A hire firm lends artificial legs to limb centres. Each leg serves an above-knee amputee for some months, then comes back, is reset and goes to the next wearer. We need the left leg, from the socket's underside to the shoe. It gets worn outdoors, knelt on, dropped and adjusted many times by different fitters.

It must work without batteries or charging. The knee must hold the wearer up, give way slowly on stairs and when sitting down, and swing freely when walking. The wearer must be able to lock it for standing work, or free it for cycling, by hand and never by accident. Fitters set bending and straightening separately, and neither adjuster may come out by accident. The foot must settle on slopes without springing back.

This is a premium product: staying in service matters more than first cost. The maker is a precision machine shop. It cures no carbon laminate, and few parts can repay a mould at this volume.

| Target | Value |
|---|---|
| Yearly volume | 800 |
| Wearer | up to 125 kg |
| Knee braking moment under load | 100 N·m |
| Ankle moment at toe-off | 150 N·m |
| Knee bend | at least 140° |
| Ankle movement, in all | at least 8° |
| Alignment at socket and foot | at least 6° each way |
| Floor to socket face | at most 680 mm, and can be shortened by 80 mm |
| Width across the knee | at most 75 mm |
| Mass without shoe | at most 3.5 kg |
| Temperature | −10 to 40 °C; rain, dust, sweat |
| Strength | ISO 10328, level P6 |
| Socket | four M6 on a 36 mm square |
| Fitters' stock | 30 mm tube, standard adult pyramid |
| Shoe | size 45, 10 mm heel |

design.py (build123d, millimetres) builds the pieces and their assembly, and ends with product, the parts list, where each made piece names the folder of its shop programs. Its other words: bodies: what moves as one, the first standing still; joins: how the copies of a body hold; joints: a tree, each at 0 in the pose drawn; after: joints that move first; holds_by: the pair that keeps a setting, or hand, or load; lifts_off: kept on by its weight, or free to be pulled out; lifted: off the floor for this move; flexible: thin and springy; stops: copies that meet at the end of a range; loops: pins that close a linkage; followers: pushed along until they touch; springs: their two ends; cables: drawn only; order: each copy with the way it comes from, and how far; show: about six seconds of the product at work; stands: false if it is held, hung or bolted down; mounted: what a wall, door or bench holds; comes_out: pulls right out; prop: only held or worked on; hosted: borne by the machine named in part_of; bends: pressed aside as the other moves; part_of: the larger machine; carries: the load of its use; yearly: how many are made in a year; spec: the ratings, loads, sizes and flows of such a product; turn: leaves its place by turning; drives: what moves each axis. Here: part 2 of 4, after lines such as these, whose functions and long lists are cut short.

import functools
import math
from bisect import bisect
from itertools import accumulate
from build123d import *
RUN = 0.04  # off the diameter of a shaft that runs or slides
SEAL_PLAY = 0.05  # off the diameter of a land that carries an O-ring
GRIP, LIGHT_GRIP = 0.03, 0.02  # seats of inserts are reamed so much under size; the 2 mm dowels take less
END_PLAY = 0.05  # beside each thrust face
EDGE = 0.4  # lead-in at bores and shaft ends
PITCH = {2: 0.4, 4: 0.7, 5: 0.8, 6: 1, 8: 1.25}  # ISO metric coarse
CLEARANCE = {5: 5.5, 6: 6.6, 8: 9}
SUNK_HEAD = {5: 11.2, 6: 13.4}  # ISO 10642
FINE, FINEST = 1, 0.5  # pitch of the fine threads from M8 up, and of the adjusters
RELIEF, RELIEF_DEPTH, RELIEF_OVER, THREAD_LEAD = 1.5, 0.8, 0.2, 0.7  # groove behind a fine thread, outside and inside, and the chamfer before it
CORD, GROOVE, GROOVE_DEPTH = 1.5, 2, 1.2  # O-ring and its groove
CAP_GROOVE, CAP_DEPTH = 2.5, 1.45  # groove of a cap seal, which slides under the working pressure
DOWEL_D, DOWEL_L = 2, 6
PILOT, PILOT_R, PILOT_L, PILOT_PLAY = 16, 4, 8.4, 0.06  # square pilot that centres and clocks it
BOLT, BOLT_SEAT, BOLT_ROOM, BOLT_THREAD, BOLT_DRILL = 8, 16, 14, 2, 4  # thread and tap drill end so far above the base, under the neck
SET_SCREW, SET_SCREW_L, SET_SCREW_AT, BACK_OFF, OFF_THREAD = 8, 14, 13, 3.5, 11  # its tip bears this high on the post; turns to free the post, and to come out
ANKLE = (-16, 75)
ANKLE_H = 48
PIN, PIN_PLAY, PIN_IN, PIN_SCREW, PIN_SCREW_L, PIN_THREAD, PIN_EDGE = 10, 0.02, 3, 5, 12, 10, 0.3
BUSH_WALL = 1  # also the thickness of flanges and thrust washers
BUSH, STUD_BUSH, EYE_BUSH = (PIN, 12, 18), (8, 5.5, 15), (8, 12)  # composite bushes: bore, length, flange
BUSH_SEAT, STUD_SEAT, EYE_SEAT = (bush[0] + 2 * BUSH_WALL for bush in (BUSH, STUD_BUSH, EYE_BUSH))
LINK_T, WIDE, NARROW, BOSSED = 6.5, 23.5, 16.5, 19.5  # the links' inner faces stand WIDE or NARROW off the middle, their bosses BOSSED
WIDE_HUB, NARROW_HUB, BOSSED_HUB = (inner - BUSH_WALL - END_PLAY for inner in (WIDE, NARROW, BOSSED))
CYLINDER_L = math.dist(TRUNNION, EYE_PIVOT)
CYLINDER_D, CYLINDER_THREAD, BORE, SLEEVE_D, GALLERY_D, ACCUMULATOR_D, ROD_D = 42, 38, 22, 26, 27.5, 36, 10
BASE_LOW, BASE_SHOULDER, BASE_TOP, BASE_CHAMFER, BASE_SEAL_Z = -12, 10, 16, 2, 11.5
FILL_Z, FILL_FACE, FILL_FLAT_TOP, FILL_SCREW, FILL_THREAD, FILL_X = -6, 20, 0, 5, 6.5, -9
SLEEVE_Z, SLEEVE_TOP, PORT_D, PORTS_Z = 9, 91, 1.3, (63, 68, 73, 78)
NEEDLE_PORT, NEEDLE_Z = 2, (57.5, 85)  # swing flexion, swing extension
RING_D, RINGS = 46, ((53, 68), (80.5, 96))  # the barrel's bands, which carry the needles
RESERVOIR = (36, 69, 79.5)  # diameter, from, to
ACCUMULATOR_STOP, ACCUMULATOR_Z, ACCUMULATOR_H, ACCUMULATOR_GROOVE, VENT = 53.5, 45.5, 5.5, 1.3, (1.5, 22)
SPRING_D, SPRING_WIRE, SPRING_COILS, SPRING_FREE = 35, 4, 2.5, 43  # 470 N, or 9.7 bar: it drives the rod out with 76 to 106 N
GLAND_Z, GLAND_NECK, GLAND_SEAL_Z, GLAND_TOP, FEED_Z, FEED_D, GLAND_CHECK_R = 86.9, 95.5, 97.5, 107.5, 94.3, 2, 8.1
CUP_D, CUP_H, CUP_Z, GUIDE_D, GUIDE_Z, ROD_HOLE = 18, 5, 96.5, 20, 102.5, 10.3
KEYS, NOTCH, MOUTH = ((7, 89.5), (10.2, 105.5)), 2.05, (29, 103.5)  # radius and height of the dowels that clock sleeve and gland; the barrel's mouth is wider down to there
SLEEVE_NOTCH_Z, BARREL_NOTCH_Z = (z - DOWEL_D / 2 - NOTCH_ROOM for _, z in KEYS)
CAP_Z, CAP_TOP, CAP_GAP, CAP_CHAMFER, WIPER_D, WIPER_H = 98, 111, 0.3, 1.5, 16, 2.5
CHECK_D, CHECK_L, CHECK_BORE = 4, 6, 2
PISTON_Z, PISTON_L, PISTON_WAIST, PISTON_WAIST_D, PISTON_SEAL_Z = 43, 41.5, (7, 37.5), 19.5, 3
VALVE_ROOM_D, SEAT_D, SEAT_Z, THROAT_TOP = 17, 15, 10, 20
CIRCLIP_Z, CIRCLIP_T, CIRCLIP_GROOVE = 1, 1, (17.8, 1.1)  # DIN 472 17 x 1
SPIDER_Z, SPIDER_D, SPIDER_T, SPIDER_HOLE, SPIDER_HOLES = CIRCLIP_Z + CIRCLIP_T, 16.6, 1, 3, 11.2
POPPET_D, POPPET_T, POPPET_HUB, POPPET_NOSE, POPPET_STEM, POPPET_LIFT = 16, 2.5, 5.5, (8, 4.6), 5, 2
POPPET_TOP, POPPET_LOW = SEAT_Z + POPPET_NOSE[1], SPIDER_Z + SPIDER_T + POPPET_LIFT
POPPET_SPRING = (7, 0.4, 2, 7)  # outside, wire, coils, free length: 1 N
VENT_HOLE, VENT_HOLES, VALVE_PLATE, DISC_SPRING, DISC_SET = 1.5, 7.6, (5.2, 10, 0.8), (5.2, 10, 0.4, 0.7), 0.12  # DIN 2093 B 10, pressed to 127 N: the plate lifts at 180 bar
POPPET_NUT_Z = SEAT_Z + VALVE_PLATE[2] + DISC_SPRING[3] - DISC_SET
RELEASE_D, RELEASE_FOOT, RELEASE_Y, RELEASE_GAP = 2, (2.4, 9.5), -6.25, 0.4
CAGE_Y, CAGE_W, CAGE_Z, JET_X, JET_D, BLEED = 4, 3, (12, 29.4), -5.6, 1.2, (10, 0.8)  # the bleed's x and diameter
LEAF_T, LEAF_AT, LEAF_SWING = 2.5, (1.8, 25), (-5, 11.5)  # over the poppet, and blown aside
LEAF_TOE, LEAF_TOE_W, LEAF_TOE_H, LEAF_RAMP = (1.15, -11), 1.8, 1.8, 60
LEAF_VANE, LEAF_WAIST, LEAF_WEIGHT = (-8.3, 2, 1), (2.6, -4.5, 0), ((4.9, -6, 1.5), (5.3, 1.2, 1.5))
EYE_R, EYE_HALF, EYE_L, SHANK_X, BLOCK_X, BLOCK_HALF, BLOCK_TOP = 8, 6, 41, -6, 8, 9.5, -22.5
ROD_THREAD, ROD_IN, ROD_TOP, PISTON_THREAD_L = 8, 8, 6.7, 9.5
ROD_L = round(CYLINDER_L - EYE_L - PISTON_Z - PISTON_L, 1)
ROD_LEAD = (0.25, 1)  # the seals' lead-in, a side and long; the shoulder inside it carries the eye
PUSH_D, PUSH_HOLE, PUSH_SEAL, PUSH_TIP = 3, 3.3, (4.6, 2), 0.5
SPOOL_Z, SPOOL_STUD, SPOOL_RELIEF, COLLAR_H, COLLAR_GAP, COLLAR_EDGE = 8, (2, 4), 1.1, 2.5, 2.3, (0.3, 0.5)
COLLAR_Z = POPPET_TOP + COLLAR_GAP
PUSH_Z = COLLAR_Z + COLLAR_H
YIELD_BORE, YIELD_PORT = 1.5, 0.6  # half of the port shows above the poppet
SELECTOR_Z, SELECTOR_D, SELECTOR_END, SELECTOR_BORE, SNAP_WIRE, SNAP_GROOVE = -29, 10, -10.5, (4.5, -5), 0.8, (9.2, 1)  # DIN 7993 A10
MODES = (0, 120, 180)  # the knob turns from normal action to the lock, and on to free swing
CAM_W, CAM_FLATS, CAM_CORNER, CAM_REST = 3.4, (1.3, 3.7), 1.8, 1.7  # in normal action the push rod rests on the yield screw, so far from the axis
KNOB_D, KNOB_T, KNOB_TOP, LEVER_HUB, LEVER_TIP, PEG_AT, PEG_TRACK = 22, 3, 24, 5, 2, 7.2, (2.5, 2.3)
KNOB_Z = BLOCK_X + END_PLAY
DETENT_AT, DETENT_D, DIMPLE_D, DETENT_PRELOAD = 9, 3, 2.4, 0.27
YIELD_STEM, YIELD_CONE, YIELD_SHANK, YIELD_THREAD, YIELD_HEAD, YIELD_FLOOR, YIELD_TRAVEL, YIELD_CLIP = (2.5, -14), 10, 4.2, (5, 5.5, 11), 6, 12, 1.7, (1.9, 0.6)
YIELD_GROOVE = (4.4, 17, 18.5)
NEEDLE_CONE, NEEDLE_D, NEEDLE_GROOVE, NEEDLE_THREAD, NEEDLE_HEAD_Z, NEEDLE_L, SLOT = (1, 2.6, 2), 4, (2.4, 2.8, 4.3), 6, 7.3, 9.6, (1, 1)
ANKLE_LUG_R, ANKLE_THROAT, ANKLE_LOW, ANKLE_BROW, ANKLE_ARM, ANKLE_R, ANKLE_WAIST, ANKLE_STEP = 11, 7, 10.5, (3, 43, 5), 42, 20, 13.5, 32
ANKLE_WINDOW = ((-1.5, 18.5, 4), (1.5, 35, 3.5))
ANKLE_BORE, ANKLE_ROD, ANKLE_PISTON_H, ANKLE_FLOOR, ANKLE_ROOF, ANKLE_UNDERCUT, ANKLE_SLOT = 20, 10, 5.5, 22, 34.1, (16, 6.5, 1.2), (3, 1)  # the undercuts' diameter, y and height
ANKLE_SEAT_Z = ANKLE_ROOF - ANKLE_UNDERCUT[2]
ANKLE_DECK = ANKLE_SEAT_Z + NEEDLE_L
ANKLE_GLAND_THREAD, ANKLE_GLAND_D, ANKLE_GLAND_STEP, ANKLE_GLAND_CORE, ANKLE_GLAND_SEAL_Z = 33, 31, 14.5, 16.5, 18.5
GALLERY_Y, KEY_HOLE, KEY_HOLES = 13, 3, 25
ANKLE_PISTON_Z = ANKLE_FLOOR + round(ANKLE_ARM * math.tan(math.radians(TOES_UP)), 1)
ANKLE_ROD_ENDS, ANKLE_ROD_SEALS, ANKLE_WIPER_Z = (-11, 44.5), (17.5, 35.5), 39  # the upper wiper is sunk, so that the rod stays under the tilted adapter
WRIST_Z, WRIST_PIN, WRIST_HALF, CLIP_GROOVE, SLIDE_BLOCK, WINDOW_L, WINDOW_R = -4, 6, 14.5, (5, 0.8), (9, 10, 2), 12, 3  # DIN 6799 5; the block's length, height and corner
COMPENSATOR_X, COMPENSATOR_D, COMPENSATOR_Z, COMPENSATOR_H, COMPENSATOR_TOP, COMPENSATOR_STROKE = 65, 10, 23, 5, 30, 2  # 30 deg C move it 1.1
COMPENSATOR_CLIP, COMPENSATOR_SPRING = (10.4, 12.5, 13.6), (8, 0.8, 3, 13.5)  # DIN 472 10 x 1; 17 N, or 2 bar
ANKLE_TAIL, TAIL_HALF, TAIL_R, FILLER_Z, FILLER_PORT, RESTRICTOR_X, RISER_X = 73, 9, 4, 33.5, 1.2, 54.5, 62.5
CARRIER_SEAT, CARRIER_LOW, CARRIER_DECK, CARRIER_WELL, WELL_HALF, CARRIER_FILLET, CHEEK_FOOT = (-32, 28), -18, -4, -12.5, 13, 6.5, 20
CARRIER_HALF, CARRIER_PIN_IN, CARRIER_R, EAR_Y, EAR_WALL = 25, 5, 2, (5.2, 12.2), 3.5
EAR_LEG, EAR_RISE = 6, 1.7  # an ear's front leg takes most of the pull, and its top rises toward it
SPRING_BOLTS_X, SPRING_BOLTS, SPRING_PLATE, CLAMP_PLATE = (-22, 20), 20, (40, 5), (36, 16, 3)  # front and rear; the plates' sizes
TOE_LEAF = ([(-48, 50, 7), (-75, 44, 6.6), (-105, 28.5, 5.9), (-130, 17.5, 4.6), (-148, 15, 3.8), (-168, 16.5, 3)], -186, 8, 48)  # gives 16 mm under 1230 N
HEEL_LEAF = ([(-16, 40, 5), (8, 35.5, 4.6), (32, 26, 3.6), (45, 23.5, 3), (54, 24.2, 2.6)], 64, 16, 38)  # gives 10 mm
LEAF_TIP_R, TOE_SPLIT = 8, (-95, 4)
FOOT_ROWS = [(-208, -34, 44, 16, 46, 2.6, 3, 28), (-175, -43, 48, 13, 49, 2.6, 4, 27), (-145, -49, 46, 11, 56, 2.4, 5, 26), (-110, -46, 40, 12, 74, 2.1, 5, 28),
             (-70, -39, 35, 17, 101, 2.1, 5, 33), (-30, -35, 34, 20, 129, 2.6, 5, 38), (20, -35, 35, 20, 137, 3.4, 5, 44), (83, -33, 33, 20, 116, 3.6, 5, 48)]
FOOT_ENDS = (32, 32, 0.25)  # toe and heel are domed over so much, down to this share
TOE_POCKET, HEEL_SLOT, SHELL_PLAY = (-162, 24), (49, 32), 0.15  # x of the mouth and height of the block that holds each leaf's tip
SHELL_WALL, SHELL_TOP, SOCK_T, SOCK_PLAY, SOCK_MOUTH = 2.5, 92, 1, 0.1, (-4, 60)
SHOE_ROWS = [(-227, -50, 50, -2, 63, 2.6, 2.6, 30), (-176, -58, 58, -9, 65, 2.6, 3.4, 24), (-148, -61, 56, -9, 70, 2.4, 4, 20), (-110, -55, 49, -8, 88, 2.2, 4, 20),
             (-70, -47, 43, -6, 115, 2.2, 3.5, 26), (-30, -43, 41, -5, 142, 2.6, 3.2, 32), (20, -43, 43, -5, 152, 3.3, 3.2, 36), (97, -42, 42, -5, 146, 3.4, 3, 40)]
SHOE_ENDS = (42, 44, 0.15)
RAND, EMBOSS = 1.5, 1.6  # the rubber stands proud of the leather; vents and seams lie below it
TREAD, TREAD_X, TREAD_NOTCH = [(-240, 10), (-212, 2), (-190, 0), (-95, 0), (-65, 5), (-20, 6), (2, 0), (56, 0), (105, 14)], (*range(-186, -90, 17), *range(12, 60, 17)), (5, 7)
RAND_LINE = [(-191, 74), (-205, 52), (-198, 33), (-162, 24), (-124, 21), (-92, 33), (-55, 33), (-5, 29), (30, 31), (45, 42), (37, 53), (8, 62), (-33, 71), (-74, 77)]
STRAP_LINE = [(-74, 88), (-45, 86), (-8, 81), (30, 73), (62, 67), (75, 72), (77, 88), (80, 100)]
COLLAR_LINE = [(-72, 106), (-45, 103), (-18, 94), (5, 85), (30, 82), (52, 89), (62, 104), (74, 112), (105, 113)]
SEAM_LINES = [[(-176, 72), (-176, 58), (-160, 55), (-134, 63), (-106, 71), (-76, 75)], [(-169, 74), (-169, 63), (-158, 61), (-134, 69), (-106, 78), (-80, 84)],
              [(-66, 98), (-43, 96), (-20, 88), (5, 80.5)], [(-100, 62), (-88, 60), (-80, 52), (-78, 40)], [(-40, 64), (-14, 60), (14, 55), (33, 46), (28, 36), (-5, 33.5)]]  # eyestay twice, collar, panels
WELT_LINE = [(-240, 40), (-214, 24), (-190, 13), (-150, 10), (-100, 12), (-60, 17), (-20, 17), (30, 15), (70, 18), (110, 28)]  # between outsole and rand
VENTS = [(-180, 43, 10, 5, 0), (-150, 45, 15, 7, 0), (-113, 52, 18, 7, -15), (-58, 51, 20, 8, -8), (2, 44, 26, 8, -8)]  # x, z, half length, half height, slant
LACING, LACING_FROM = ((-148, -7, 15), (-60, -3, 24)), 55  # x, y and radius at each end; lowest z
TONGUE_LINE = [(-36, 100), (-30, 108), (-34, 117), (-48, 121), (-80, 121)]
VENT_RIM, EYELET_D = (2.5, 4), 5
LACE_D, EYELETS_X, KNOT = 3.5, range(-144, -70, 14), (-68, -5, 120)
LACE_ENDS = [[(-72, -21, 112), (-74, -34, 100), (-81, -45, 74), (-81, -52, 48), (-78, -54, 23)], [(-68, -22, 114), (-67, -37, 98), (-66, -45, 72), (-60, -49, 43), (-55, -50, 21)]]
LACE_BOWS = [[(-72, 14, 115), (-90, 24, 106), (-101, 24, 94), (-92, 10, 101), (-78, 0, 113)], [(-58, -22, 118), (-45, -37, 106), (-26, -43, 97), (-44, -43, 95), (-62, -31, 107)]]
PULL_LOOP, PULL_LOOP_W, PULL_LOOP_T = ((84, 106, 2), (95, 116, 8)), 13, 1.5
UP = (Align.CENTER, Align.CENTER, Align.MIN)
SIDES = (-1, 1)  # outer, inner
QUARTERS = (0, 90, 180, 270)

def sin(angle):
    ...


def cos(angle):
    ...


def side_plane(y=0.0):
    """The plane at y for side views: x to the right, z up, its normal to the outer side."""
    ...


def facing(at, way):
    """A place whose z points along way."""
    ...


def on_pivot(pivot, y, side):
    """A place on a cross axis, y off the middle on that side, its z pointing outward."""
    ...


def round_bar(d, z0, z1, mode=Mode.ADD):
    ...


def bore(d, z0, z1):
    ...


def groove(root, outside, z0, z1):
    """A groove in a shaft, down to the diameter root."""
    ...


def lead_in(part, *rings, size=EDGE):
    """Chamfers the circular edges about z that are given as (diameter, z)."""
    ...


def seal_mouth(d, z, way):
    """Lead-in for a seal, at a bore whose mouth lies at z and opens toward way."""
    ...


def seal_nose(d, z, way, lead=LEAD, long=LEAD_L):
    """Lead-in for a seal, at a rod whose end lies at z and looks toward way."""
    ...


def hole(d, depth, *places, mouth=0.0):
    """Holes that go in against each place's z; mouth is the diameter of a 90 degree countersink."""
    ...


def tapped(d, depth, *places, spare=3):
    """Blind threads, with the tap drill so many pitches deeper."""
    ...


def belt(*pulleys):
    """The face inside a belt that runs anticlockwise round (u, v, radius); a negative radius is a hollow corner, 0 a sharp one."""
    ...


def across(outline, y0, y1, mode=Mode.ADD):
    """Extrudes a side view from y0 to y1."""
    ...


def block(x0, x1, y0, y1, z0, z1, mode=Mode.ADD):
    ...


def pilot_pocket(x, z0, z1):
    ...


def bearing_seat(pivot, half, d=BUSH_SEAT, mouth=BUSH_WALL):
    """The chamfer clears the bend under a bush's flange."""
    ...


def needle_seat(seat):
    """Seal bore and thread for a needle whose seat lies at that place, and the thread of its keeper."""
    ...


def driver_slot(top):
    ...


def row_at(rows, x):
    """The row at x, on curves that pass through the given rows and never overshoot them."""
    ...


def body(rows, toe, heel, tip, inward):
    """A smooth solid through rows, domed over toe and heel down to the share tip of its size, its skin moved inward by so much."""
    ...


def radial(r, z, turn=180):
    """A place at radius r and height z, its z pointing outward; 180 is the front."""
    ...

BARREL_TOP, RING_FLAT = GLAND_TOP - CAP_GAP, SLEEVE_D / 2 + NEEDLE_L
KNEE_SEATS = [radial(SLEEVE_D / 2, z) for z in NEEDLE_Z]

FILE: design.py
def make_cylinder_barrel():
    """Its lower thread and the base's start at the same angle, so that the needles face forward; it is set with threadlocker."""
    with BuildPart() as barrel:
        round_bar(CYLINDER_D, BASE_SHOULDER, CAP_Z)
        for low, high in RINGS:
            round_bar(RING_D, low, high)
        round_bar(CYLINDER_THREAD, CAP_Z, BARREL_TOP)
        groove(CYLINDER_THREAD - 2 * RELIEF_DEPTH, CYLINDER_THREAD, CAP_Z, CAP_Z + RELIEF)
        bore(GALLERY_D, BASE_SHOULDER, BARREL_TOP)
        bore(*MOUTH, BARREL_TOP)
        seal_mouth(GALLERY_D, MOUTH[1], 1)
        bore(ACCUMULATOR_D, BASE_SHOULDER, ACCUMULATOR_STOP)
        bore(*RESERVOIR)
        bore(CYLINDER_THREAD, BASE_SHOULDER, BASE_TOP)
        bore(CYLINDER_THREAD + 2 * RELIEF_OVER, BASE_TOP, BASE_TOP + RELIEF)
        seal_mouth(ACCUMULATOR_D, BASE_TOP + RELIEF, -1)
        lead_in(barrel, (CYLINDER_D, BASE_SHOULDER), (CYLINDER_D, CAP_Z))
        lead_in(barrel, (CYLINDER_THREAD, BARREL_TOP), size=THREAD_LEAD)
        block(-RING_D, -RING_FLAT, -RING_D, RING_D, 0, CAP_Z, Mode.SUBTRACT)
        for seat in KNEE_SEATS:
            needle_seat(seat)
        with BuildSketch(Plane.XY.offset(BARREL_NOTCH_Z)):
            SlotCenterPoint((0, MOUTH[0] / 2), (0, KEYS[1][0] + DOWEL_L), NOTCH)
        extrude(amount=BARREL_TOP, mode=Mode.SUBTRACT)
        hole(VENT[0], CYLINDER_D / 4, radial(CYLINDER_D / 2, VENT[1], 0))
    return barrel.part


def sleeve_ports():
    """Diameter and place of each port: the needles' seats in front, the staggered ones behind."""
    return [(NEEDLE_PORT, seat) for seat in KNEE_SEATS] + [(PORT_D, radial(SLEEVE_D / 2, z, 0)) for z in PORTS_Z]


def make_control_sleeve():
    """A dowel in the gland clocks it, so that its seats lie under the needles; the cap clamps it."""
    with BuildPart() as sleeve:
        round_bar(SLEEVE_D - SEAL_PLAY, SLEEVE_Z, SLEEVE_TOP)
        bore(BORE, SLEEVE_Z, SLEEVE_TOP)
        for z, end in ((SLEEVE_Z, -1), (SLEEVE_TOP, 1)):
            seal_nose(SLEEVE_D - SEAL_PLAY, z, end)
        seal_mouth(BORE, SLEEVE_TOP, 1)
        for d, place in sleeve_ports():
            hole(d, SLEEVE_D - BORE, place)
        block(-NOTCH / 2, NOTCH / 2, 0, SLEEVE_D, SLEEVE_NOTCH_Z, SLEEVE_TOP, Mode.SUBTRACT)
    return sleeve.part


def make_gland():
    """Its two dowels stand in notches of sleeve and barrel."""
    with BuildPart() as gland:
        round_bar(BORE - RUN, GLAND_Z, SLEEVE_TOP)
        round_bar(SLEEVE_D, SLEEVE_TOP, GLAND_NECK)
        round_bar(GALLERY_D - SEAL_PLAY, GLAND_NECK, GLAND_TOP)
        groove(GALLERY_D - 2 * GROOVE_DEPTH, GALLERY_D, GLAND_SEAL_Z, GLAND_SEAL_Z + GROOVE)
        bore(ROD_HOLE, GLAND_Z, GLAND_TOP)
        bore(CUP_D, CUP_Z, GLAND_TOP)
        bore(GUIDE_D, GUIDE_Z, GLAND_TOP)
        seal_mouth(CUP_D, GUIDE_Z, 1)
        lead_in(gland, (BORE - RUN, GLAND_Z), (GALLERY_D - SEAL_PLAY, GLAND_NECK), (GUIDE_D, GLAND_TOP))
        under = facing((GLAND_CHECK_R, 0, GLAND_Z), (0, 0, -1))
        hole(CHECK_D - GRIP, CHECK_L, under)
        hole(FEED_D, FEED_Z + FEED_D / 4 - GLAND_Z, under)
        hole(FEED_D, SLEEVE_D / 2 - GLAND_CHECK_R, radial(SLEEVE_D / 2, FEED_Z, 0))
        hole(DOWEL_D - LIGHT_GRIP, BORE / 2 - KEYS[0][0], radial(BORE / 2, KEYS[0][1], 90))
        hole(DOWEL_D - LIGHT_GRIP, GALLERY_D / 4, radial(GALLERY_D / 2, KEYS[1][1], 90))
    return gland.part


def make_rod_guide():
    with BuildPart() as guide:
        round_bar(GUIDE_D - RUN, GUIDE_Z, GLAND_TOP)
        bore(ROD_D, GUIDE_Z, GLAND_TOP)
        lead_in(guide, (GUIDE_D - RUN, GUIDE_Z), (ROD_D, GUIDE_Z))
    return guide.part


def make_cylinder_cap():
    """Knurled outside. It clamps guide, gland and sleeve onto the base."""
    with BuildPart() as cap:
        round_bar(CYLINDER_D, CAP_Z + CAP_GAP, CAP_TOP)
        bore(CYLINDER_THREAD, CAP_Z, GLAND_TOP)
        bore(CYLINDER_THREAD + 2 * RELIEF_OVER, GLAND_TOP - RELIEF, GLAND_TOP)
        bore(WIPER_D, GLAND_TOP, GLAND_TOP + WIPER_H)
        bore(ROD_D + 1, GLAND_TOP, CAP_TOP)
        lead_in(cap, (CYLINDER_D, CAP_TOP), size=CAP_CHAMFER)
    return cap.part


def make_accumulator_piston():
    """Its O-rings are squeezed lightly, so that it follows the rod."""
    seal = (ACCUMULATOR_H - GROOVE) / 2
    with BuildPart() as piston:
        round_bar(ACCUMULATOR_D - SEAL_PLAY, 0, ACCUMULATOR_H)
        bore(SLEEVE_D + SEAL_PLAY, 0, ACCUMULATOR_H)
        groove(ACCUMULATOR_D - 2 * ACCUMULATOR_GROOVE, ACCUMULATOR_D, seal, seal + GROOVE)
        bore(SLEEVE_D + 2 * ACCUMULATOR_GROOVE, seal, seal + GROOVE)
        lead_in(piston, (ACCUMULATOR_D - SEAL_PLAY, ACCUMULATOR_H), (SLEEVE_D + SEAL_PLAY, ACCUMULATOR_H))
    return piston.part


def coil_spring(outside, wire, fitted):
    with BuildPart() as spring:
        round_bar(outside, 0, fitted)
        bore(outside - 2 * wire, 0, fitted)
    return spring.part


def make_accumulator_spring():
    return coil_spring(SPRING_D, SPRING_WIRE, ACCUMULATOR_Z - BASE_TOP)


def make_piston():
    with BuildPart() as piston:
        round_bar(BORE - SEAL_PLAY, 0, PISTON_L)
        groove(PISTON_WAIST_D, BORE, *PISTON_WAIST)
        groove(BORE - 2 * CAP_DEPTH, BORE, PISTON_SEAL_Z, PISTON_SEAL_Z + CAP_GROOVE)
        lead_in(piston, (BORE - SEAL_PLAY, 0), (BORE - SEAL_PLAY, PISTON_L))
        bore(VALVE_ROOM_D, 0, SEAT_Z)
        bore(SEAT_D, 0, THROAT_TOP)
        bore(CIRCLIP_GROOVE[0], SPIDER_Z - CIRCLIP_GROOVE[1], SPIDER_Z)
        bore(PUSH_HOLE, 0, PISTON_L)
        hole(ROD_THREAD, PISTON_THREAD_L, Pos(Z=PISTON_L))
        hole(ROD_THREAD - FINE, PISTON_THREAD_L + 1.5 * FINE, Pos(Z=PISTON_L))
        with BuildSketch(Plane.YZ):  # cage for the pendulum, and the oil's way into the waist
            with Locations((CAGE_Y, sum(CAGE_Z) / 2)):
                SlotOverall(CAGE_Z[1] - CAGE_Z[0], CAGE_W, rotation=90)
        extrude(amount=BORE, both=True, mode=Mode.SUBTRACT)
        hole(DOWEL_D - LIGHT_GRIP, BORE / 2 - CAGE_Y, on_pivot(LEAF_AT, BORE / 2, 1))
        hole(CHECK_D - GRIP, CHECK_L, Pos(JET_X, CAGE_Y, PISTON_L))
        hole(JET_D, PISTON_L - CAGE_Z[1] + CAGE_W / 2, Pos(JET_X, CAGE_Y, PISTON_L))
        hole(BLEED[1], PISTON_L - PISTON_WAIST[1] + 1, Pos(BLEED[0], 0, PISTON_L))
        hole(RELEASE_D + GRIP, PISTON_L - THROAT_TOP, Pos(0, RELEASE_Y, PISTON_L))
    return piston.part


def vent_holes():
    return [Rot(Z=turn) * Pos(VENT_HOLES / 2, 0, SEAT_Z) for turn in QUARTERS]


def make_stance_poppet():
    """A flat valve that slides on the yield spool, with the relief valve's holes; it is drawn shut, in the piston's heights."""
    with BuildPart() as poppet:
        round_bar(POPPET_HUB, POPPET_LOW, SEAT_Z)
        round_bar(POPPET_D, SEAT_Z - POPPET_T, SEAT_Z)
        round_bar(POPPET_STEM, SEAT_Z, POPPET_TOP)
        bore(PUSH_D + GRIP, POPPET_LOW, POPPET_TOP)
        hole(VENT_HOLE, POPPET_T, *vent_holes())
    return poppet.part


def make_valve_plate():
    """Ground flat; the disc spring holds it on the poppet's holes."""
    return make_washer(*VALVE_PLATE)


def make_poppet_nut():
    """Run down in a collet until the valve plate lifts at 180 bar, and set with threadlocker. The pendulum leans on it."""
    return make_washer(POPPET_STEM, POPPET_NOSE[0], POPPET_TOP - POPPET_NUT_Z)


POPPET_SPRING_L = SEAT_Z - POPPET_T - SPIDER_Z - SPIDER_T


def make_poppet_spring():
    return coil_spring(*POPPET_SPRING[:2], POPPET_SPRING_L)


def make_spider():
    """Seat of the poppet's spring, and its stop when open."""
    with BuildPart() as spider:
        with BuildSketch():
            Circle(SPIDER_D / 2)
            with PolarLocations(SPIDER_HOLES / 2, 6):
                Circle(SPIDER_HOLE / 2, mode=Mode.SUBTRACT)
        extrude(amount=SPIDER_T)
    return spider.part


def make_pendulum():
    """Vane, toe and counterweight in one, as it leans on the shut poppet."""
    u, v = LEAF_TOE
    heel, ramp = (LEAF_TOE_W * sin(angle) / cos(angle) for angle in (-LEAF_SWING[0], LEAF_RAMP))
    with BuildPart() as pendulum:
        with BuildSketch():
            add(belt(LEAF_VANE, LEAF_WAIST, (u + LEAF_TOE_W, v + LEAF_TOE_H + ramp, 0), (u, v + LEAF_TOE_H, 0), (u, v, 0), (u + LEAF_TOE_W, v + heel, 0), *LEAF_WEIGHT))
            Circle(DOWEL_D / 2 + END_PLAY, mode=Mode.SUBTRACT)
        extrude(amount=LEAF_T)
    return pendulum.part


RELEASE_L = GLAND_Z - PISTON_Z - SEAT_Z - RELEASE_GAP
PUSH_L = round(CYLINDER_L + SELECTOR_Z - CAM_REST - PISTON_Z - PUSH_Z, 1)


def make_release_pin():
    """Its thick foot stands on the poppet, and keeps it in the piston."""
    with BuildPart() as pin:
        round_bar(RELEASE_FOOT[0], 0, RELEASE_FOOT[1])
        round_bar(RELEASE_D, 0, RELEASE_L)
        lead_in(pin, (RELEASE_FOOT[0], 0), size=0.2)
    return pin.part


def make_piston_rod():
    """Hollow, hard chromed; z = 0 is its shoulder on the piston. Piston and eye are screwed home on its shoulders with threadlocker."""
    with BuildPart() as rod:
        round_bar(ROD_THREAD, -ROD_IN, ROD_L + ROD_TOP)
        round_bar(ROD_D - RUN, 0, ROD_L)
        for z in (-RELIEF, ROD_L):
            groove(ROD_THREAD - 2 * RELIEF_DEPTH, ROD_THREAD, z, z + RELIEF)
        lead_in(rod, (ROD_THREAD, -ROD_IN), (ROD_THREAD, ROD_L + ROD_TOP), size=THREAD_LEAD)
        seal_nose(ROD_D - RUN, ROD_L, 1, *ROD_LEAD)
        bore(PUSH_HOLE, -ROD_IN, ROD_L + ROD_TOP)
        bore(PUSH_SEAL[0], PUSH_SEAL[1] - ROD_IN, PUSH_SEAL[1] - ROD_IN + RELIEF)
    return rod.part


SELECTOR_IN_EYE = Location((0, 0, SELECTOR_Z), (0, 90, 0))  # its x points down to the push rod
PEG_ANGLE, DETENT_ANGLE = 90, 180


def peg_track():
    """Angles between which the track's middle runs, so that its ends stop the peg."""
    short = math.degrees((PEG_TRACK[0] - DOWEL_D) / 2 / PEG_AT)
    return PEG_ANGLE - MODES[-1] + short, PEG_ANGLE - short


def make_rod_eye():
    """Its ring runs in the head's fork; its block carries the selector."""
    (first, last), far = peg_track(), 2 * BLOCK_X
    with BuildPart() as eye:
        neck = (SHANK_X - EYE_R, -EYE_R - 4, -EYE_R)
        foot = [(SHANK_X - EYE_R, BLOCK_TOP + EYE_R / 2, -EYE_R), (-BLOCK_X, BLOCK_TOP - 2, 0), (-BLOCK_X, -EYE_L, 0), (BLOCK_X, -EYE_L, 0)]
        across(belt((0, 0, EYE_R), neck, *foot), -BLOCK_HALF, BLOCK_HALF)
        for side in SIDES:
            block(-far, far, side * EYE_HALF, side * far, BLOCK_TOP, far, Mode.SUBTRACT)
        bearing_seat((0, 0), EYE_HALF, EYE_SEAT, EDGE)
        hole(SELECTOR_D, far, SELECTOR_IN_EYE * Pos(Z=BLOCK_X), mouth=SELECTOR_D + 2 * EDGE)
        with BuildSketch(Plane(SELECTOR_IN_EYE * Pos(Z=BLOCK_X))):
            with BuildLine(mode=Mode.PRIVATE) as track:
                CenterArc((0, 0), PEG_AT, first, last - first)
            SlotArc(track.edge(), PEG_TRACK[0])
        extrude(amount=-PEG_TRACK[1], mode=Mode.SUBTRACT)
        hole(ROD_THREAD, EYE_L + SELECTOR_Z, facing((0, 0, -EYE_L), (0, 0, -1)))
        hole(PLUNGER_D, far, SELECTOR_IN_EYE * Pos(-DETENT_AT, 0, BLOCK_X))
    return eye.part


def make_push_rod():
    """The yield spool is screwed into its lower end."""
    (d, long), pitch = SPOOL_STUD, PITCH[SPOOL_STUD[0]]
    with BuildPart() as rod:
        round_bar(PUSH_D, 0, PUSH_L)
        lead_in(rod, (PUSH_D, PUSH_L), size=PUSH_TIP)
        tapped(d, long + 2 * pitch, facing((0, 0, 0), (0, 0, -1)))
    return rod.part


def make_yield_spool():
    """Metering land, lock collar and stud in one, in the piston's heights."""
    (d, long), (narrower, rise), collar = SPOOL_STUD, COLLAR_EDGE, POPPET_NOSE[0]
    with BuildPart() as spool:
        round_bar(PUSH_D, SPOOL_Z, COLLAR_Z)
        with Locations((0, 0, COLLAR_Z)):
            Cone(collar / 2 - narrower, collar / 2, rise, align=UP)
        round_bar(collar, COLLAR_Z + rise, PUSH_Z)
        round_bar(d, PUSH_Z, PUSH_Z + long)
        groove(d - 1.25 * PITCH[d], d, PUSH_Z, PUSH_Z + SPOOL_RELIEF)
        lead_in(spool, (PUSH_D, SPOOL_Z), size=0.2)
        bore(YIELD_BORE, SPOOL_Z, POPPET_TOP + YIELD_PORT)
        hole(YIELD_PORT, PUSH_D / 2, radial(PUSH_D / 2, POPPET_TOP))
    return spool.part


def cam_outline():
    """A flat for normal action and one for the lock, with a round corner between; free swing is on the shaft's own round."""
    (first, second), far, turn = CAM_FLATS, 2 * SELECTOR_D, MODES[1]
    x = first - CAM_CORNER
    end = (second * cos(turn) - far * sin(turn), second * sin(turn) + far * cos(turn))
    return belt((first, -far, 0), (x, (second - CAM_CORNER - x * cos(turn)) / sin(turn), CAM_CORNER), (*end, 0), (end[0], -far, 0))


def dimples():
    return [Rot(Z=DETENT_ANGLE + mode) * facing((DETENT_AT, 0, KNOB_Z), (0, 0, -1)) for mode in MODES]


PEG = Rot(Z=PEG_ANGLE) * facing((PEG_AT, 0, KNOB_Z), (0, 0, -1))
PEG_IN, SNAP_Z, YIELD_THREAD_END = DOWEL_L - 2, -KNOB_Z - SNAP_WIRE / 2, YIELD_THREAD[1] - YIELD_TRAVEL - 1.5 * FINEST


def make_selector():
    """Knob, shaft and cam in one. Its wing stands out between the rear links; a turn from the lock to free swing takes a fresh grip."""
    with BuildPart() as selector:
        round_bar(SELECTOR_D - RUN, SELECTOR_END, KNOB_Z)
        round_bar(KNOB_D, KNOB_Z, KNOB_Z + KNOB_T)
        lead_in(selector, (SELECTOR_D - RUN, SELECTOR_END))
        extrude(Plane.XY.offset(KNOB_Z + KNOB_T) * Rot(Z=PEG_ANGLE) * belt((0, 0, LEVER_HUB), (KNOB_D / 2 - LEVER_TIP - EDGE, 0, LEVER_TIP)), KNOB_TOP - KNOB_Z - KNOB_T)
        with Locations((0, 0, SNAP_Z)):
            Torus(sum(SNAP_GROOVE) / 2, SNAP_GROOVE[1] / 2, mode=Mode.SUBTRACT)
        with BuildSketch():
            Circle(SELECTOR_D)
            add(cam_outline(), mode=Mode.SUBTRACT)
        extrude(amount=CAM_W / 2, both=True, mode=Mode.SUBTRACT)
        bore(YIELD_STEM[0] + 2 * END_PLAY, SELECTOR_END, KNOB_TOP)
        bore(*SELECTOR_BORE, KNOB_TOP)
        bore(YIELD_THREAD[0], YIELD_THREAD_END, KNOB_TOP)
        bore(YIELD_HEAD, YIELD_FLOOR, KNOB_TOP)
        seal_mouth(YIELD_HEAD, KNOB_TOP, 1)
        hole(DOWEL_D - LIGHT_GRIP, PEG_IN, PEG)
        with Locations(*dimples()):
            Cone(0, DIMPLE_D / 2, DIMPLE_D / 2, align=(Align.CENTER, Align.CENTER, Align.MAX), mode=Mode.SUBTRACT)
    return selector.part


def yield_cone():
    """Where the cone begins and ends; the rim of the push rod's tip bears on it."""
    return [PUSH_D / 2 - PUSH_TIP + (d / 2 - CAM_REST) * cos(YIELD_CONE) / sin(YIELD_CONE) for d in (YIELD_STEM[0], YIELD_SHANK)]


YIELD_CLIP_Z, YIELD_TOP = SELECTOR_END - YIELD_TRAVEL, KNOB_TOP - YIELD_TRAVEL


def make_yield_screw():
    """Sets the stance yield from the middle of the knob: a turn moves the port by 0.09. Its head and a clip end its travel, and an O-ring holds the setting."""
    (start, end), (d, low, high) = yield_cone(), YIELD_THREAD
    with BuildPart() as screw:
        round_bar(YIELD_STEM[0], YIELD_STEM[1], start)
        with Locations((0, 0, start)):
            Cone(YIELD_STEM[0] / 2, YIELD_SHANK / 2, end - start, align=UP)
        round_bar(YIELD_SHANK, end, YIELD_TOP)
        round_bar(d, low, high)
        round_bar(YIELD_HEAD - SEAL_PLAY, YIELD_FLOOR + YIELD_TRAVEL, YIELD_TOP)
        groove(YIELD_GROOVE[0], YIELD_HEAD, *YIELD_GROOVE[1:])
        groove(YIELD_CLIP[0], YIELD_STEM[0], YIELD_CLIP_Z - YIELD_CLIP[1], YIELD_CLIP_Z)
        driver_slot(YIELD_TOP)
    return screw.part


def make_needle():
    """Its seal lies inboard of its thread, and stays in its bore from shut to wide open."""
    tip, wide, long = NEEDLE_CONE
    with BuildPart() as needle:
        Cone(tip / 2, wide / 2, long, align=UP)
        round_bar(NEEDLE_D - SEAL_PLAY, long, NEEDLE_HEAD_Z)
        round_bar(NEEDLE_THREAD, NEEDLE_HEAD_Z, NEEDLE_L)
        groove(NEEDLE_GROOVE[0], NEEDLE_D, *NEEDLE_GROOVE[1:])
        lead_in(needle, (NEEDLE_THREAD, NEEDLE_HEAD_Z), size=0.3)
        driver_slot(NEEDLE_L)
    return needle.part


# ---------------------------------------------------------------- Ankle and foot springs
# The piston has a rod at each end. Each of two galleries joins its rooms through a needle and a check valve, one for each way; the piston bottoms at both ends.
# A sprung compensator feeds the upper room through a restrictor check valve: oil comes from it freely, and goes back only as slowly as it warms.
ANKLE_SEATS = [Pos(ANKLE_ARM, side * GALLERY_Y, ANKLE_SEAT_Z) * Rot(Z=180) for side in SIDES]
FILLER = facing((ANKLE_TAIL, 0, FILLER_Z), (1, 0, 0))


def make_ankle_body():
    axis, under, tail = -ANKLE[0], (0, 0, -1), [(ANKLE_TAIL - TAIL_R, side * (TAIL_HALF - TAIL_R), TAIL_R) for side in SIDES]
    with BuildPart() as ankle:
        plan = belt((-ANKLE_LUG_R, NARROW_HUB, 0), (-ANKLE_LUG_R, -NARROW_HUB, 0), (ANKLE_WAIST, -NARROW_HUB, 0), (ANKLE_ARM, 0, ANKLE_R), *tail, (ANKLE_ARM, 0, ANKLE_R), (ANKLE_WAIST, NARROW_HUB, 0))
        extrude(Plane.XY.offset(-ANKLE_LUG_R) * plan, ANKLE_LUG_R + ANKLE_H)
        throat = (ANKLE_LUG_R + ANKLE_THROAT, ANKLE_LOW - ANKLE_THROAT, -ANKLE_THROAT)
        back = [(2 * ANKLE_ARM, ANKLE_LOW, 0), (2 * ANKLE_ARM, ANKLE_DECK, 0), (ANKLE_STEP, ANKLE_DECK, 0), (ANKLE_STEP, ANKLE_H, 0)]
        across(belt((0, 0, ANKLE_LUG_R), throat, *back, ANKLE_BROW), -2 * ANKLE_R, 2 * ANKLE_R, Mode.INTERSECT)
        across(belt(*ANKLE_WINDOW), -ANKLE_R, ANKLE_R, Mode.SUBTRACT)
        bearing_seat((0, 0), NARROW_HUB)
        pilot_pocket(axis, ANKLE_H - PILOT_L, ANKLE_H)
        hole(CLEARANCE[BOLT], BOLT_SEAT, Pos(axis, 0, ANKLE_H))
        hole(BOLT_ROOM, 2 * ANKLE_H, Pos(axis, 0, ANKLE_H - BOLT_SEAT))
        with Locations((ANKLE_ARM, 0, 0)):  # cylinder
            bore(ANKLE_GLAND_THREAD, ANKLE_LOW, ANKLE_GLAND_CORE - 1.5 * FINE)
            bore(ANKLE_GLAND_THREAD - FINE, ANKLE_LOW, ANKLE_GLAND_CORE)
            for d, mouth, floor in ((ANKLE_GLAND_D, ANKLE_GLAND_CORE, ANKLE_FLOOR), (ANKLE_BORE, ANKLE_FLOOR, ANKLE_ROOF)):
                bore(d, mouth, floor)
                seal_mouth(d, mouth, -1)
            bore(ANKLE_ROD, ANKLE_LOW, ANKLE_H)
            bore(ANKLE_ROD + 2 * CAP_DEPTH, ANKLE_ROD_SEALS[1], ANKLE_ROD_SEALS[1] + CAP_GROOVE)
            bore(WIPER_D, ANKLE_WIPER_Z, ANKLE_H)
        with BuildSketch(Plane.XY.offset(ANKLE_FLOOR)):  # from the lower room to the galleries
            with Locations((ANKLE_ARM, 0)):
                SlotCenterToCenter(2 * GALLERY_Y, ANKLE_SLOT[0], rotation=90)
        extrude(amount=ANKLE_SLOT[1], mode=Mode.SUBTRACT)
        with BuildSketch(Plane.XY.offset(ANKLE_SEAT_Z)):  # and from the upper one
            with Locations((ANKLE_ARM, 0)):
                SlotCenterToCenter(2 * ANKLE_UNDERCUT[1], ANKLE_UNDERCUT[0], rotation=90)
        extrude(amount=ANKLE_UNDERCUT[2], mode=Mode.SUBTRACT)
        for side, seat in zip(SIDES, ANKLE_SEATS):
            hole(CHECK_D - GRIP, ANKLE_SLOT[1] + CHECK_L, facing((ANKLE_ARM, side * GALLERY_Y, ANKLE_FLOOR), under))
            hole(NEEDLE_PORT, ANKLE_SEAT_Z - ANKLE_FLOOR, seat)
            needle_seat(seat)
        with Locations((COMPENSATOR_X, 0, 0)):
            bore(COMPENSATOR_D, ANKLE_LOW, COMPENSATOR_TOP)
            seal_mouth(COMPENSATOR_D, ANKLE_LOW, -1)
            bore(*COMPENSATOR_CLIP)
        hole(FEED_D, FILLER_Z - COMPENSATOR_TOP, facing((RISER_X, 0, COMPENSATOR_TOP), under))
        for d, reach in ((FILL_SCREW, ANKLE_TAIL - FILL_THREAD), (FILL_SCREW - PITCH[FILL_SCREW], RESTRICTOR_X + CHECK_L), (CHECK_D - GRIP, RESTRICTOR_X), (FILLER_PORT, ANKLE_ARM)):
            hole(d, ANKLE_TAIL - reach, FILLER)
    return ankle.part


ANKLE_SEAL_Z = ANKLE_PISTON_Z + (ANKLE_PISTON_H - CAP_GROOVE) / 2


def make_ankle_piston():
    d, rod = ANKLE_BORE - SEAL_PLAY, ANKLE_ROD - RUN
    with BuildPart() as piston:
        round_bar(rod, *ANKLE_ROD_ENDS)
        round_bar(d, ANKLE_PISTON_Z, ANKLE_PISTON_Z + ANKLE_PISTON_H)
        groove(ANKLE_BORE - 2 * CAP_DEPTH, ANKLE_BORE, ANKLE_SEAL_Z, ANKLE_SEAL_Z + CAP_GROOVE)
        for z, end in zip(ANKLE_ROD_ENDS, SIDES):
            seal_nose(rod, z, end)
        hole(WRIST_PIN, ANKLE_ROD, on_pivot((0, WRIST_Z), ANKLE_ROD / 2, 1))
    return piston.part

def make_ankle_gland():
    """It seats on the step above its O-ring, which has a land of the bore on both sides."""
    with BuildPart() as gland:
        round_bar(ANKLE_GLAND_THREAD, ANKLE_LOW, ANKLE_GLAND_STEP)
        round_bar(ANKLE_GLAND_D - SEAL_PLAY, ANKLE_LOW, ANKLE_FLOOR)
        groove(ANKLE_GLAND_D - 2 * GROOVE_DEPTH, ANKLE_GLAND_D, ANKLE_GLAND_SEAL_Z, ANKLE_GLAND_SEAL_Z + GROOVE)
        bore(ANKLE_ROD, ANKLE_LOW, ANKLE_FLOOR)
        bore(ANKLE_ROD + 2 * CAP_DEPTH, ANKLE_ROD_SEALS[0], ANKLE_ROD_SEALS[0] + CAP_GROOVE)
        bore(WIPER_D, ANKLE_LOW, ANKLE_LOW + WIPER_H)
        lead_in(gland, (ANKLE_ROD, ANKLE_FLOOR), (ANKLE_GLAND_D - SEAL_PLAY, ANKLE_FLOOR), (WIPER_D, ANKLE_LOW))
        lead_in(gland, (ANKLE_GLAND_THREAD, ANKLE_GLAND_STEP), size=THREAD_LEAD)
        hole(KEY_HOLE, KEY_HOLE + 1, *[facing((0, side * KEY_HOLES / 2, ANKLE_LOW), (0, 0, -1)) for side in SIDES])  # for a pin spanner
    return gland.part


def make_compensator_piston():
    seal = (COMPENSATOR_H - GROOVE) / 2
    with BuildPart() as piston:
        round_bar(COMPENSATOR_D - SEAL_PLAY, 0, COMPENSATOR_H)
        groove(COMPENSATOR_D - 2 * GROOVE_DEPTH, COMPENSATOR_D, seal, seal + GROOVE)
        lead_in(piston, (COMPENSATOR_D - SEAL_PLAY, COMPENSATOR_H))
    return piston.part


SPRING_WASHER = (4.3, 9, 0.8)  # ISO 7089 M4
COMPENSATOR_SEAT = COMPENSATOR_CLIP[1] + CIRCLIP_T + SPRING_WASHER[2]


def make_compensator_spring():
    return coil_spring(*COMPENSATOR_SPRING[:2], COMPENSATOR_Z - COMPENSATOR_SEAT)


WRIST_CLIP_Y = EAR_Y[1] + END_PLAY


def make_wrist_pin():
    with BuildPart() as pin:
        round_bar(WRIST_PIN - PIN_PLAY, -WRIST_HALF, WRIST_HALF)
        lead_in(pin, *[(WRIST_PIN - PIN_PLAY, side * WRIST_HALF) for side in SIDES], size=PIN_EDGE)
        for side in SIDES:
            groove(CLIP_GROOVE[0], WRIST_PIN, *sorted(side * y for y in (WRIST_CLIP_Y, WRIST_CLIP_Y + CLIP_GROOVE[1])))
    return pin.part


def make_slide_block():
    long, high, corner = SLIDE_BLOCK
    with BuildPart() as slider:
        with BuildSketch():
            RectangleRounded(long, high - RUN, corner)
            Circle(WRIST_PIN / 2, mode=Mode.SUBTRACT)
        extrude(amount=EAR_Y[1] - EAR_Y[0])
    return slider.part


def spring_bolts(x, z):
    """Places of a pair of bolts, z pointing down."""
    return [facing((x, side * SPRING_BOLTS / 2, z), (0, 0, -1)) for side in SIDES]


EAR_X = (ANKLE_ARM - WINDOW_L / 2 - EAR_LEG, ANKLE_ARM + WINDOW_L / 2 + EAR_WALL)
EAR_TOP = WRIST_Z + SLIDE_BLOCK[1] / 2 + EAR_WALL


def make_spring_carrier():
    """The leaves lie under its flat seat."""
    (front, rear), half, low, r, far = CARRIER_SEAT, CARRIER_HALF, CARRIER_DECK + CARRIER_FILLET, EAR_WALL, 2 * ANKLE_ARM
    with BuildPart() as carrier:
        across(belt((0, 0, ANKLE_LUG_R), (-CHEEK_FOOT, low, -CARRIER_FILLET), (front, CARRIER_DECK, 0), (front + CARRIER_R, CARRIER_LOW + CARRIER_R, CARRIER_R), (EAR_X[1] - r, CARRIER_LOW + r, r),
                    (EAR_X[1] - r, EAR_TOP - r, r), (EAR_X[0] + CARRIER_R, EAR_TOP + EAR_RISE - CARRIER_R, CARRIER_R), (EAR_X[0] - CARRIER_FILLET, low, -CARRIER_FILLET), (CHEEK_FOOT, low, -CARRIER_FILLET)), -half, half)
        block(front, CHEEK_FOOT, -NARROW, NARROW, CARRIER_DECK, far, Mode.SUBTRACT)  # between the cheeks
        with BuildSketch(Plane.XY.offset(CARRIER_WELL)):  # under the ankle body's lug, and under the piston rod
            RectangleRounded(2 * WELL_HALF, 2 * NARROW, EAR_Y[0] - 2)
            with Locations((EAR_X[1], 0)):
                RectangleRounded(2 * (EAR_X[1] - EAR_X[0]), 2 * EAR_Y[0], EAR_Y[0] - 2)
        extrude(amount=far, mode=Mode.SUBTRACT)
        block(CHEEK_FOOT, far, -EAR_Y[0], EAR_Y[0], CARRIER_DECK, far, Mode.SUBTRACT)  # between the ears
        for side in SIDES:  # and beside them
            block(CHEEK_FOOT, far, side * EAR_Y[1], side * far, CARRIER_DECK, far, Mode.SUBTRACT)
            block(rear, far, side * EAR_Y[1], side * far, -far, far, Mode.SUBTRACT)
        with BuildSketch(side_plane()):
            with Locations((ANKLE_ARM, WRIST_Z)):
                RectangleRounded(WINDOW_L, SLIDE_BLOCK[1], WINDOW_R)
        extrude(amount=half, both=True, mode=Mode.SUBTRACT)
        hole(PIN, half + NARROW + CARRIER_PIN_IN, on_pivot((0, 0), half, -1), mouth=PIN + 2 * PIN_EDGE)
        hole(CLEARANCE[PIN_SCREW], half, on_pivot((0, 0), half, 1), mouth=SUNK_HEAD[PIN_SCREW])
        hole(6, CARRIER_DECK - CARRIER_LOW + 1, *[bolt for x in SPRING_BOLTS_X for bolt in spring_bolts(x, CARRIER_LOW)])
    return carrier.part


def leaf(rows, tip, rise, width, root, play=0.0):
    """A carbon leaf in the foot's frame: flat from x = root to its first row, and grown by play all round."""
    (x0, z0, t0), (x1, z1, t1) = rows[0], rows[-1]
    out, end = math.copysign(1, tip - root), z1 + abs(tip - x1) * sin(rise) / cos(rise)
    with BuildPart() as spring:
        with BuildSketch(side_plane()):
            with BuildLine():
                for top, by in ((0, -play), (1, play)):
                    Line((root, z0 + top * t0 + by), (x0, z0 + top * t0 + by))
                    Spline(*[(x, z + top * t + by) for x, z, t in rows], tangents=[(out, 0), (out * cos(rise), sin(rise))])
                    Line((x1, z1 + top * t1 + by), (tip + out * play, end + top * t1 + by))
                Line((root, z0 - play), (root, z0 + t0 + play))
                Line((tip + out * play, end - play), (tip + out * play, end + t1 + play))
            make_face()
        extrude(amount=width / 2 + play, both=True)
        fillet(spring.edges().filter_by(Axis.Z).group_by(Axis.X)[0 if out < 0 else -1], LEAF_TIP_R + play)
    return spring.part


SEAT_X = [ANKLE[0] + x for x in CARRIER_SEAT]


def toe_leaf(play=0.0):
    (start, wide), tip = TOE_SPLIT, TOE_LEAF[1]
    with BuildPart() as spring:
        add(leaf(*TOE_LEAF, SEAT_X[1], play))
        extrude(belt((start, 0, wide / 2 - play), (2 * tip, 0, wide / 2 - play)), ANKLE[1], mode=Mode.SUBTRACT)
    return spring.part


def heel_leaf(play=0.0):
    return leaf(*HEEL_LEAF, SEAT_X[0], play)


def make_toe_leaf():
    """Bought from a laminator: this shop cures no carbon."""
    with BuildPart() as spring:
        add(toe_leaf())
        hole(CLEARANCE[6], ANKLE[1], *[bolt for x in SPRING_BOLTS_X for bolt in spring_bolts(ANKLE[0] + x, 0)])
    return spring.part


def make_heel_leaf():
    with BuildPart() as spring:
        add(heel_leaf())
        hole(CLEARANCE[6], ANKLE[1], *spring_bolts(ANKLE[0] + SPRING_BOLTS_X[0], 0))
    return spring.part


def make_spring_plate():
    """Between the leaves; it takes the heads of the rear bolts. z = 0 is its underside."""
    wide, thick = SPRING_PLATE
    with BuildPart() as plate:
        with BuildSketch():
            with Locations((sum(CARRIER_SEAT) / 2, 0)):
                RectangleRounded(CARRIER_SEAT[1] - CARRIER_SEAT[0], wide, thick)
        extrude(amount=thick)
        hole(CLEARANCE[6], thick, *spring_bolts(SPRING_BOLTS_X[0], 0))
        hole(CLEARANCE[6], thick, *spring_bolts(SPRING_BOLTS_X[1], 0), mouth=SUNK_HEAD[6])
    return plate.part


def make_washer_plate():
    long, wide, thick = CLAMP_PLATE
    with BuildPart() as plate:
        with BuildSketch():
            SlotOverall(long, wide, rotation=90)
            with Locations(*[(0, side * SPRING_BOLTS / 2) for side in SIDES]):
                Circle(CLEARANCE[6] / 2, mode=Mode.SUBTRACT)
        extrude(amount=thick)
    return plate.part


# ---------------------------------------------------------------- Foot shell, sock and shoe
FAR = 300


@functools.cache
def foot(inward=0.0):
    return body(FOOT_ROWS, *FOOT_ENDS, inward)


@functools.cache
def shoe(inward=0.0):
    return body(SHOE_ROWS, *SHOE_ENDS, inward)


def shoe_room():
    return foot(-SOCK_T - 2 * SOCK_PLAY)


def pattern(*runs):
    """A shape in side view, right through the shoe: a list of points is a smooth line, a single point a corner."""
    ends = [(run[0], run[-1]) if isinstance(run, list) else (run, run) for run in runs]
    with BuildPart() as shape:
        with BuildSketch(side_plane()):
            with BuildLine():
                for run, (_, end), (onward, _) in zip(runs, ends, ends[1:] + ends[:1]):
                    if isinstance(run, list):
                        Spline(*run)
                    Line(end, onward)
            make_face()
        extrude(amount=FAR / 2, both=True)
    return shape.part


def rubber_pattern():
    """Sole, toe cap, heel counter and heel strap."""
    return pattern((-FAR, RAND_LINE[0][1]), RAND_LINE, STRAP_LINE, (FAR, STRAP_LINE[-1][1]), (FAR, -FAR), (-FAR, -FAR))


def seam(line):
    """A groove along a smooth line in side view."""
    path = Edge.make_spline([Vector(point) for point in line])
    spots = [(path.position_at(k / 16), path.tangent_at(k / 16)) for k in range(17)]
    left, right = ([(at.X - side * way.Y * EMBOSS / 2, at.Y + side * way.X * EMBOSS / 2) for at, way in spots] for side in SIDES)
    return pattern(left, right[::-1])


def lacing():
    with BuildPart() as gap:
        extrude(Plane.XY.offset(LACING_FROM) * belt(*LACING), FAR)
    return gap.part


def shell_room():
    """A pocket at the toe and a slot at the heel fit the leaves' tips; the heel is levered over its leaf with a shoe horn."""
    with BuildPart() as room:
        add(foot(SHELL_WALL))
        for (mouth, high), end, spring in ((TOE_POCKET, -FAR, toe_leaf), (HEEL_SLOT, FAR, heel_leaf)):
            with BuildPart(mode=Mode.SUBTRACT):
                block(mouth, end, -FAR, FAR, 0, high)
                add(spring(SHELL_PLAY), mode=Mode.SUBTRACT)
    return room.part


def make_foot_shell():
    with BuildPart() as shell:
        add(foot())
        add(shell_room(), mode=Mode.SUBTRACT)
        split(bisect_by=Plane.XY.offset(SHELL_TOP), keep=Keep.BOTTOM)
    return shell.part


def make_sock():
    with BuildPart() as sock:
        add(foot(-SOCK_T - SOCK_PLAY))
        hole(SOCK_MOUTH[1], FAR - SHELL_TOP, Pos(SOCK_MOUTH[0], 0, FAR))
        add(foot(-SOCK_PLAY), mode=Mode.SUBTRACT)
    return sock.part


def make_shoe_sole():
    with BuildPart() as sole:
        add(shoe(-RAND))
        add(rubber_pattern(), mode=Mode.INTERSECT)
        with BuildSketch(side_plane()):
            Polygon(*TREAD[::-1], (TREAD[0][0], -FAR), (TREAD[-1][0], -FAR), align=None)
            with Locations(*[(x, 0) for x in TREAD_X]):
                Rectangle(*TREAD_NOTCH)
        extrude(amount=FAR / 2, both=True, mode=Mode.SUBTRACT)
        with BuildPart(mode=Mode.SUBTRACT):
            add(seam(WELT_LINE))
            add(shoe(), mode=Mode.SUBTRACT)
        add(shoe_room(), mode=Mode.SUBTRACT)
    return sole.part


def make_shoe_upper():
    with BuildPart() as upper:
        add(shoe())
        with BuildPart(mode=Mode.SUBTRACT):  # vents with their rims, seams and eyelets
            with BuildSketch(side_plane()):
                for x, z, long, high, slant in VENTS:
                    with Locations((x, z)):
                        for wider, mode in ((VENT_RIM[1], Mode.ADD), (VENT_RIM[0], Mode.SUBTRACT), (0, Mode.ADD)):
                            Ellipse(long + wider, high + wider, rotation=slant, mode=mode)
            extrude(amount=FAR / 2, both=True)
            add([seam(line) for line in SEAM_LINES])
            with Locations(*[on_shoe(x, side * 1.25, 0) for x in EYELETS_X for side in SIDES]):
                Cylinder(EYELET_D / 2, 3 * EYELET_D)
            add(shoe(EMBOSS), mode=Mode.SUBTRACT)
        add(rubber_pattern(), mode=Mode.SUBTRACT)
        add(pattern(COLLAR_LINE, (COLLAR_LINE[-1][0], FAR), (COLLAR_LINE[0][0] - 10, FAR)), mode=Mode.SUBTRACT)
        add([lacing(), make_pull_loop()], mode=Mode.SUBTRACT)
        add(shoe_room(), mode=Mode.SUBTRACT)
    return upper.part


def make_shoe_tongue():
    with BuildPart() as tongue:
        add(lacing())
        add(pattern(COLLAR_LINE, (COLLAR_LINE[-1][0], FAR), (COLLAR_LINE[0][0] - 10, FAR)))
        add(pattern(TONGUE_LINE, (-FAR, TONGUE_LINE[-1][1]), (-FAR, 0), (TONGUE_LINE[0][0], 0)), mode=Mode.INTERSECT)
        add(shoe(EMBOSS), mode=Mode.INTERSECT)
        add(shoe_room(), mode=Mode.SUBTRACT)
    return tongue.part


def on_shoe(x, across_gap, above):
    """A point above the instep; across_gap is -1 and 1 at the edges of the lacing."""
    (x0, y0, r0), (x1, y1, r1) = LACING
    share = (x - x0) / (x1 - x0)
    y = y0 + (y1 - y0) * share + across_gap * (r0 + (r1 - r0) * share)
    _, outer, inner, _, top, full, _, mid = row_at(SHOE_ROWS, x)
    return x, y, mid + (top - mid) * (1 - abs((2 * y - outer - inner) / (inner - outer)) ** full) ** (1 / full) + above


def lace_runs():
    """Both halves of the lace cross up to the knot, and go on through a bow to their ends."""
    for side, bow, end in zip(SIDES, LACE_BOWS, LACE_ENDS):
        crossing = [on_shoe(x + step * EYELETS_X.step, side * (-1) ** k * (1.1 - 2.2 * step), LACE_D * (0.7 + step * (1 + side) / 2)) for k, x in enumerate(EYELETS_X) for step in (0, 0.5)]
        yield from (crossing[:-1] + [KNOT], [KNOT, *bow, KNOT], [KNOT, *end])


def make_pull_loop():
    with BuildPart() as loop:
        across(belt(*PULL_LOOP), -PULL_LOOP_W / 2, PULL_LOOP_W / 2)
        across(belt(*[(x, z, r - PULL_LOOP_T) for x, z, r in PULL_LOOP]), -PULL_LOOP_W / 2, PULL_LOOP_W / 2, Mode.SUBTRACT)
    return loop.part


# ---------------------------------------------------------------- Bought parts
CAP_SCREW = {5: (8.5, 4), 6: (10, 5), 8: (13, 6)}  # ISO 4762: head, key
BUTTON_SCREW = {4: (7.6, 2.2, 2.5), 5: (9.5, 2.75, 3), 6: (10.5, 3.3, 4)}  # ISO 7380: head, its height, key
SUNK_KEY = {5: 3, 6: 4}
FLAT_WASHER, SEALING_WASHER = (6.4, 12, 1.6), (5.2, 8.9, 1)
BUSH_JOINT = 0.2
CIRCLIP, SMALL_CIRCLIP = (CIRCLIP_GROOVE[0], 2.1, 4, 1.8, 1.7), (COMPENSATOR_CLIP[0], 1.4, 2.4, 1.4, 1.2)  # DIN 472: outside, width, gap, lug, hole
E_CLIP = {1.9: (4.5, 0.5, 1.56), 5: (11, 0.7, 4.1)}  # DIN 6799: outside, thickness, mouth
PLUNGER_D, PLUNGER_L, PLUNGER_STROKE, PLUNGER_SLOT = 5, 12, 0.9, 0.8
SEAL_SQUEEZE, SEAL_W = 0.25, 1.8  # cap seals, as they are before fitting
SOCKET_SCREW_L, CLAMP_SCREW_L, PAD_SCREW_L, SPRING_BOLT_L, FILL_SCREW_L, BOLT_L, HEAD_BOLT_L = 16, 16, 12, (30, 20), 6, 16, 20


def shank(screw, d, length):
    round_bar(d, -length, 0)
    lead_in(screw, (d, -length), size=d / 10)


def key_socket(key, top, depth):
    with BuildSketch(Plane.XY.offset(top)) as socket:
        RegularPolygon(key / 2, 6, major_radius=False)
    extrude(socket.sketch, -depth, mode=Mode.SUBTRACT)


def make_cap_screw(d, length):
    head, key = CAP_SCREW[d]
    with BuildPart() as screw:
        shank(screw, d, length)
        round_bar(head, 0, d)
        lead_in(screw, (head, d), size=d / 10)
        key_socket(key, d, 0.55 * d)
    return screw.part


def make_sunk_screw(d, length):
    with BuildPart() as screw:
        shank(screw, d, length)
        Cone(d / 2, SUNK_HEAD[d] / 2, (SUNK_HEAD[d] - d) / 2, align=(Align.CENTER, Align.CENTER, Align.MAX))
        key_socket(SUNK_KEY[d], 0, 0.44 * d)
    return screw.part


def make_button_screw(d, length):
    head, high, key = BUTTON_SCREW[d]
    with BuildPart() as screw:
        with BuildSketch(Plane.XZ):
            with BuildLine():
                Polyline((0.6 * key, high), (0, high), (0, 0), (head / 2, 0), (head / 2, 0.15 * high))
                RadiusArc((head / 2, 0.15 * high), (0.6 * key, high), -0.55 * head)
            make_face()
        revolve(axis=Axis.Z)
        shank(screw, d, length)
        key_socket(key, high, 0.6 * high)
    return screw.part


def make_set_screw():
    with BuildPart() as screw:
        shank(screw, SET_SCREW, SET_SCREW_L)
        key_socket(SET_SCREW / 2, 0, 0.6 * SET_SCREW)
    return screw.part


def make_washer(inside, outside, thick):
    with BuildPart() as washer:
        round_bar(outside, 0, thick)
        bore(inside, 0, thick)
    return washer.part


def make_dowel(d, length):
    with BuildPart() as dowel:
        round_bar(d, 0, length)
        lead_in(dowel, (d, 0), (d, length), size=d / 10)
    return dowel.part


def make_o_ring(inside, cord=CORD):
    with BuildPart() as ring:
        Torus((inside + cord) / 2, cord / 2)
    return ring.part


def make_cap_seal(inside, outside):
    with BuildPart() as seal:
        round_bar(outside, (CAP_GROOVE - SEAL_W) / 2, (CAP_GROOVE + SEAL_W) / 2)
        bore(inside, 0, CAP_GROOVE)
    return seal.part


def make_flanged_bush(inside, length, flange):
    """Its flange stands on z = 0."""
    outside = inside + 2 * BUSH_WALL
    with BuildPart() as bush:
        round_bar(outside, BUSH_WALL - length, 0)
        round_bar(flange, 0, BUSH_WALL)
        bore(inside, -length, BUSH_WALL)
        lead_in(bush, (outside, BUSH_WALL - length), (inside, BUSH_WALL))
        block(-BUSH_JOINT / 2, BUSH_JOINT / 2, -flange, 0, -length, BUSH_WALL, Mode.SUBTRACT)
    return bush.part


def make_eye_bush():
    inside, length = EYE_BUSH
    with BuildPart() as bush:
        round_bar(EYE_SEAT, 0, length)
        bore(inside + PIN_PLAY, 0, length)
        lead_in(bush, (EYE_SEAT, 0), (EYE_SEAT, length))
        block(0, EYE_SEAT, -BUSH_JOINT / 2, BUSH_JOINT / 2, 0, length, Mode.SUBTRACT)
    return bush.part
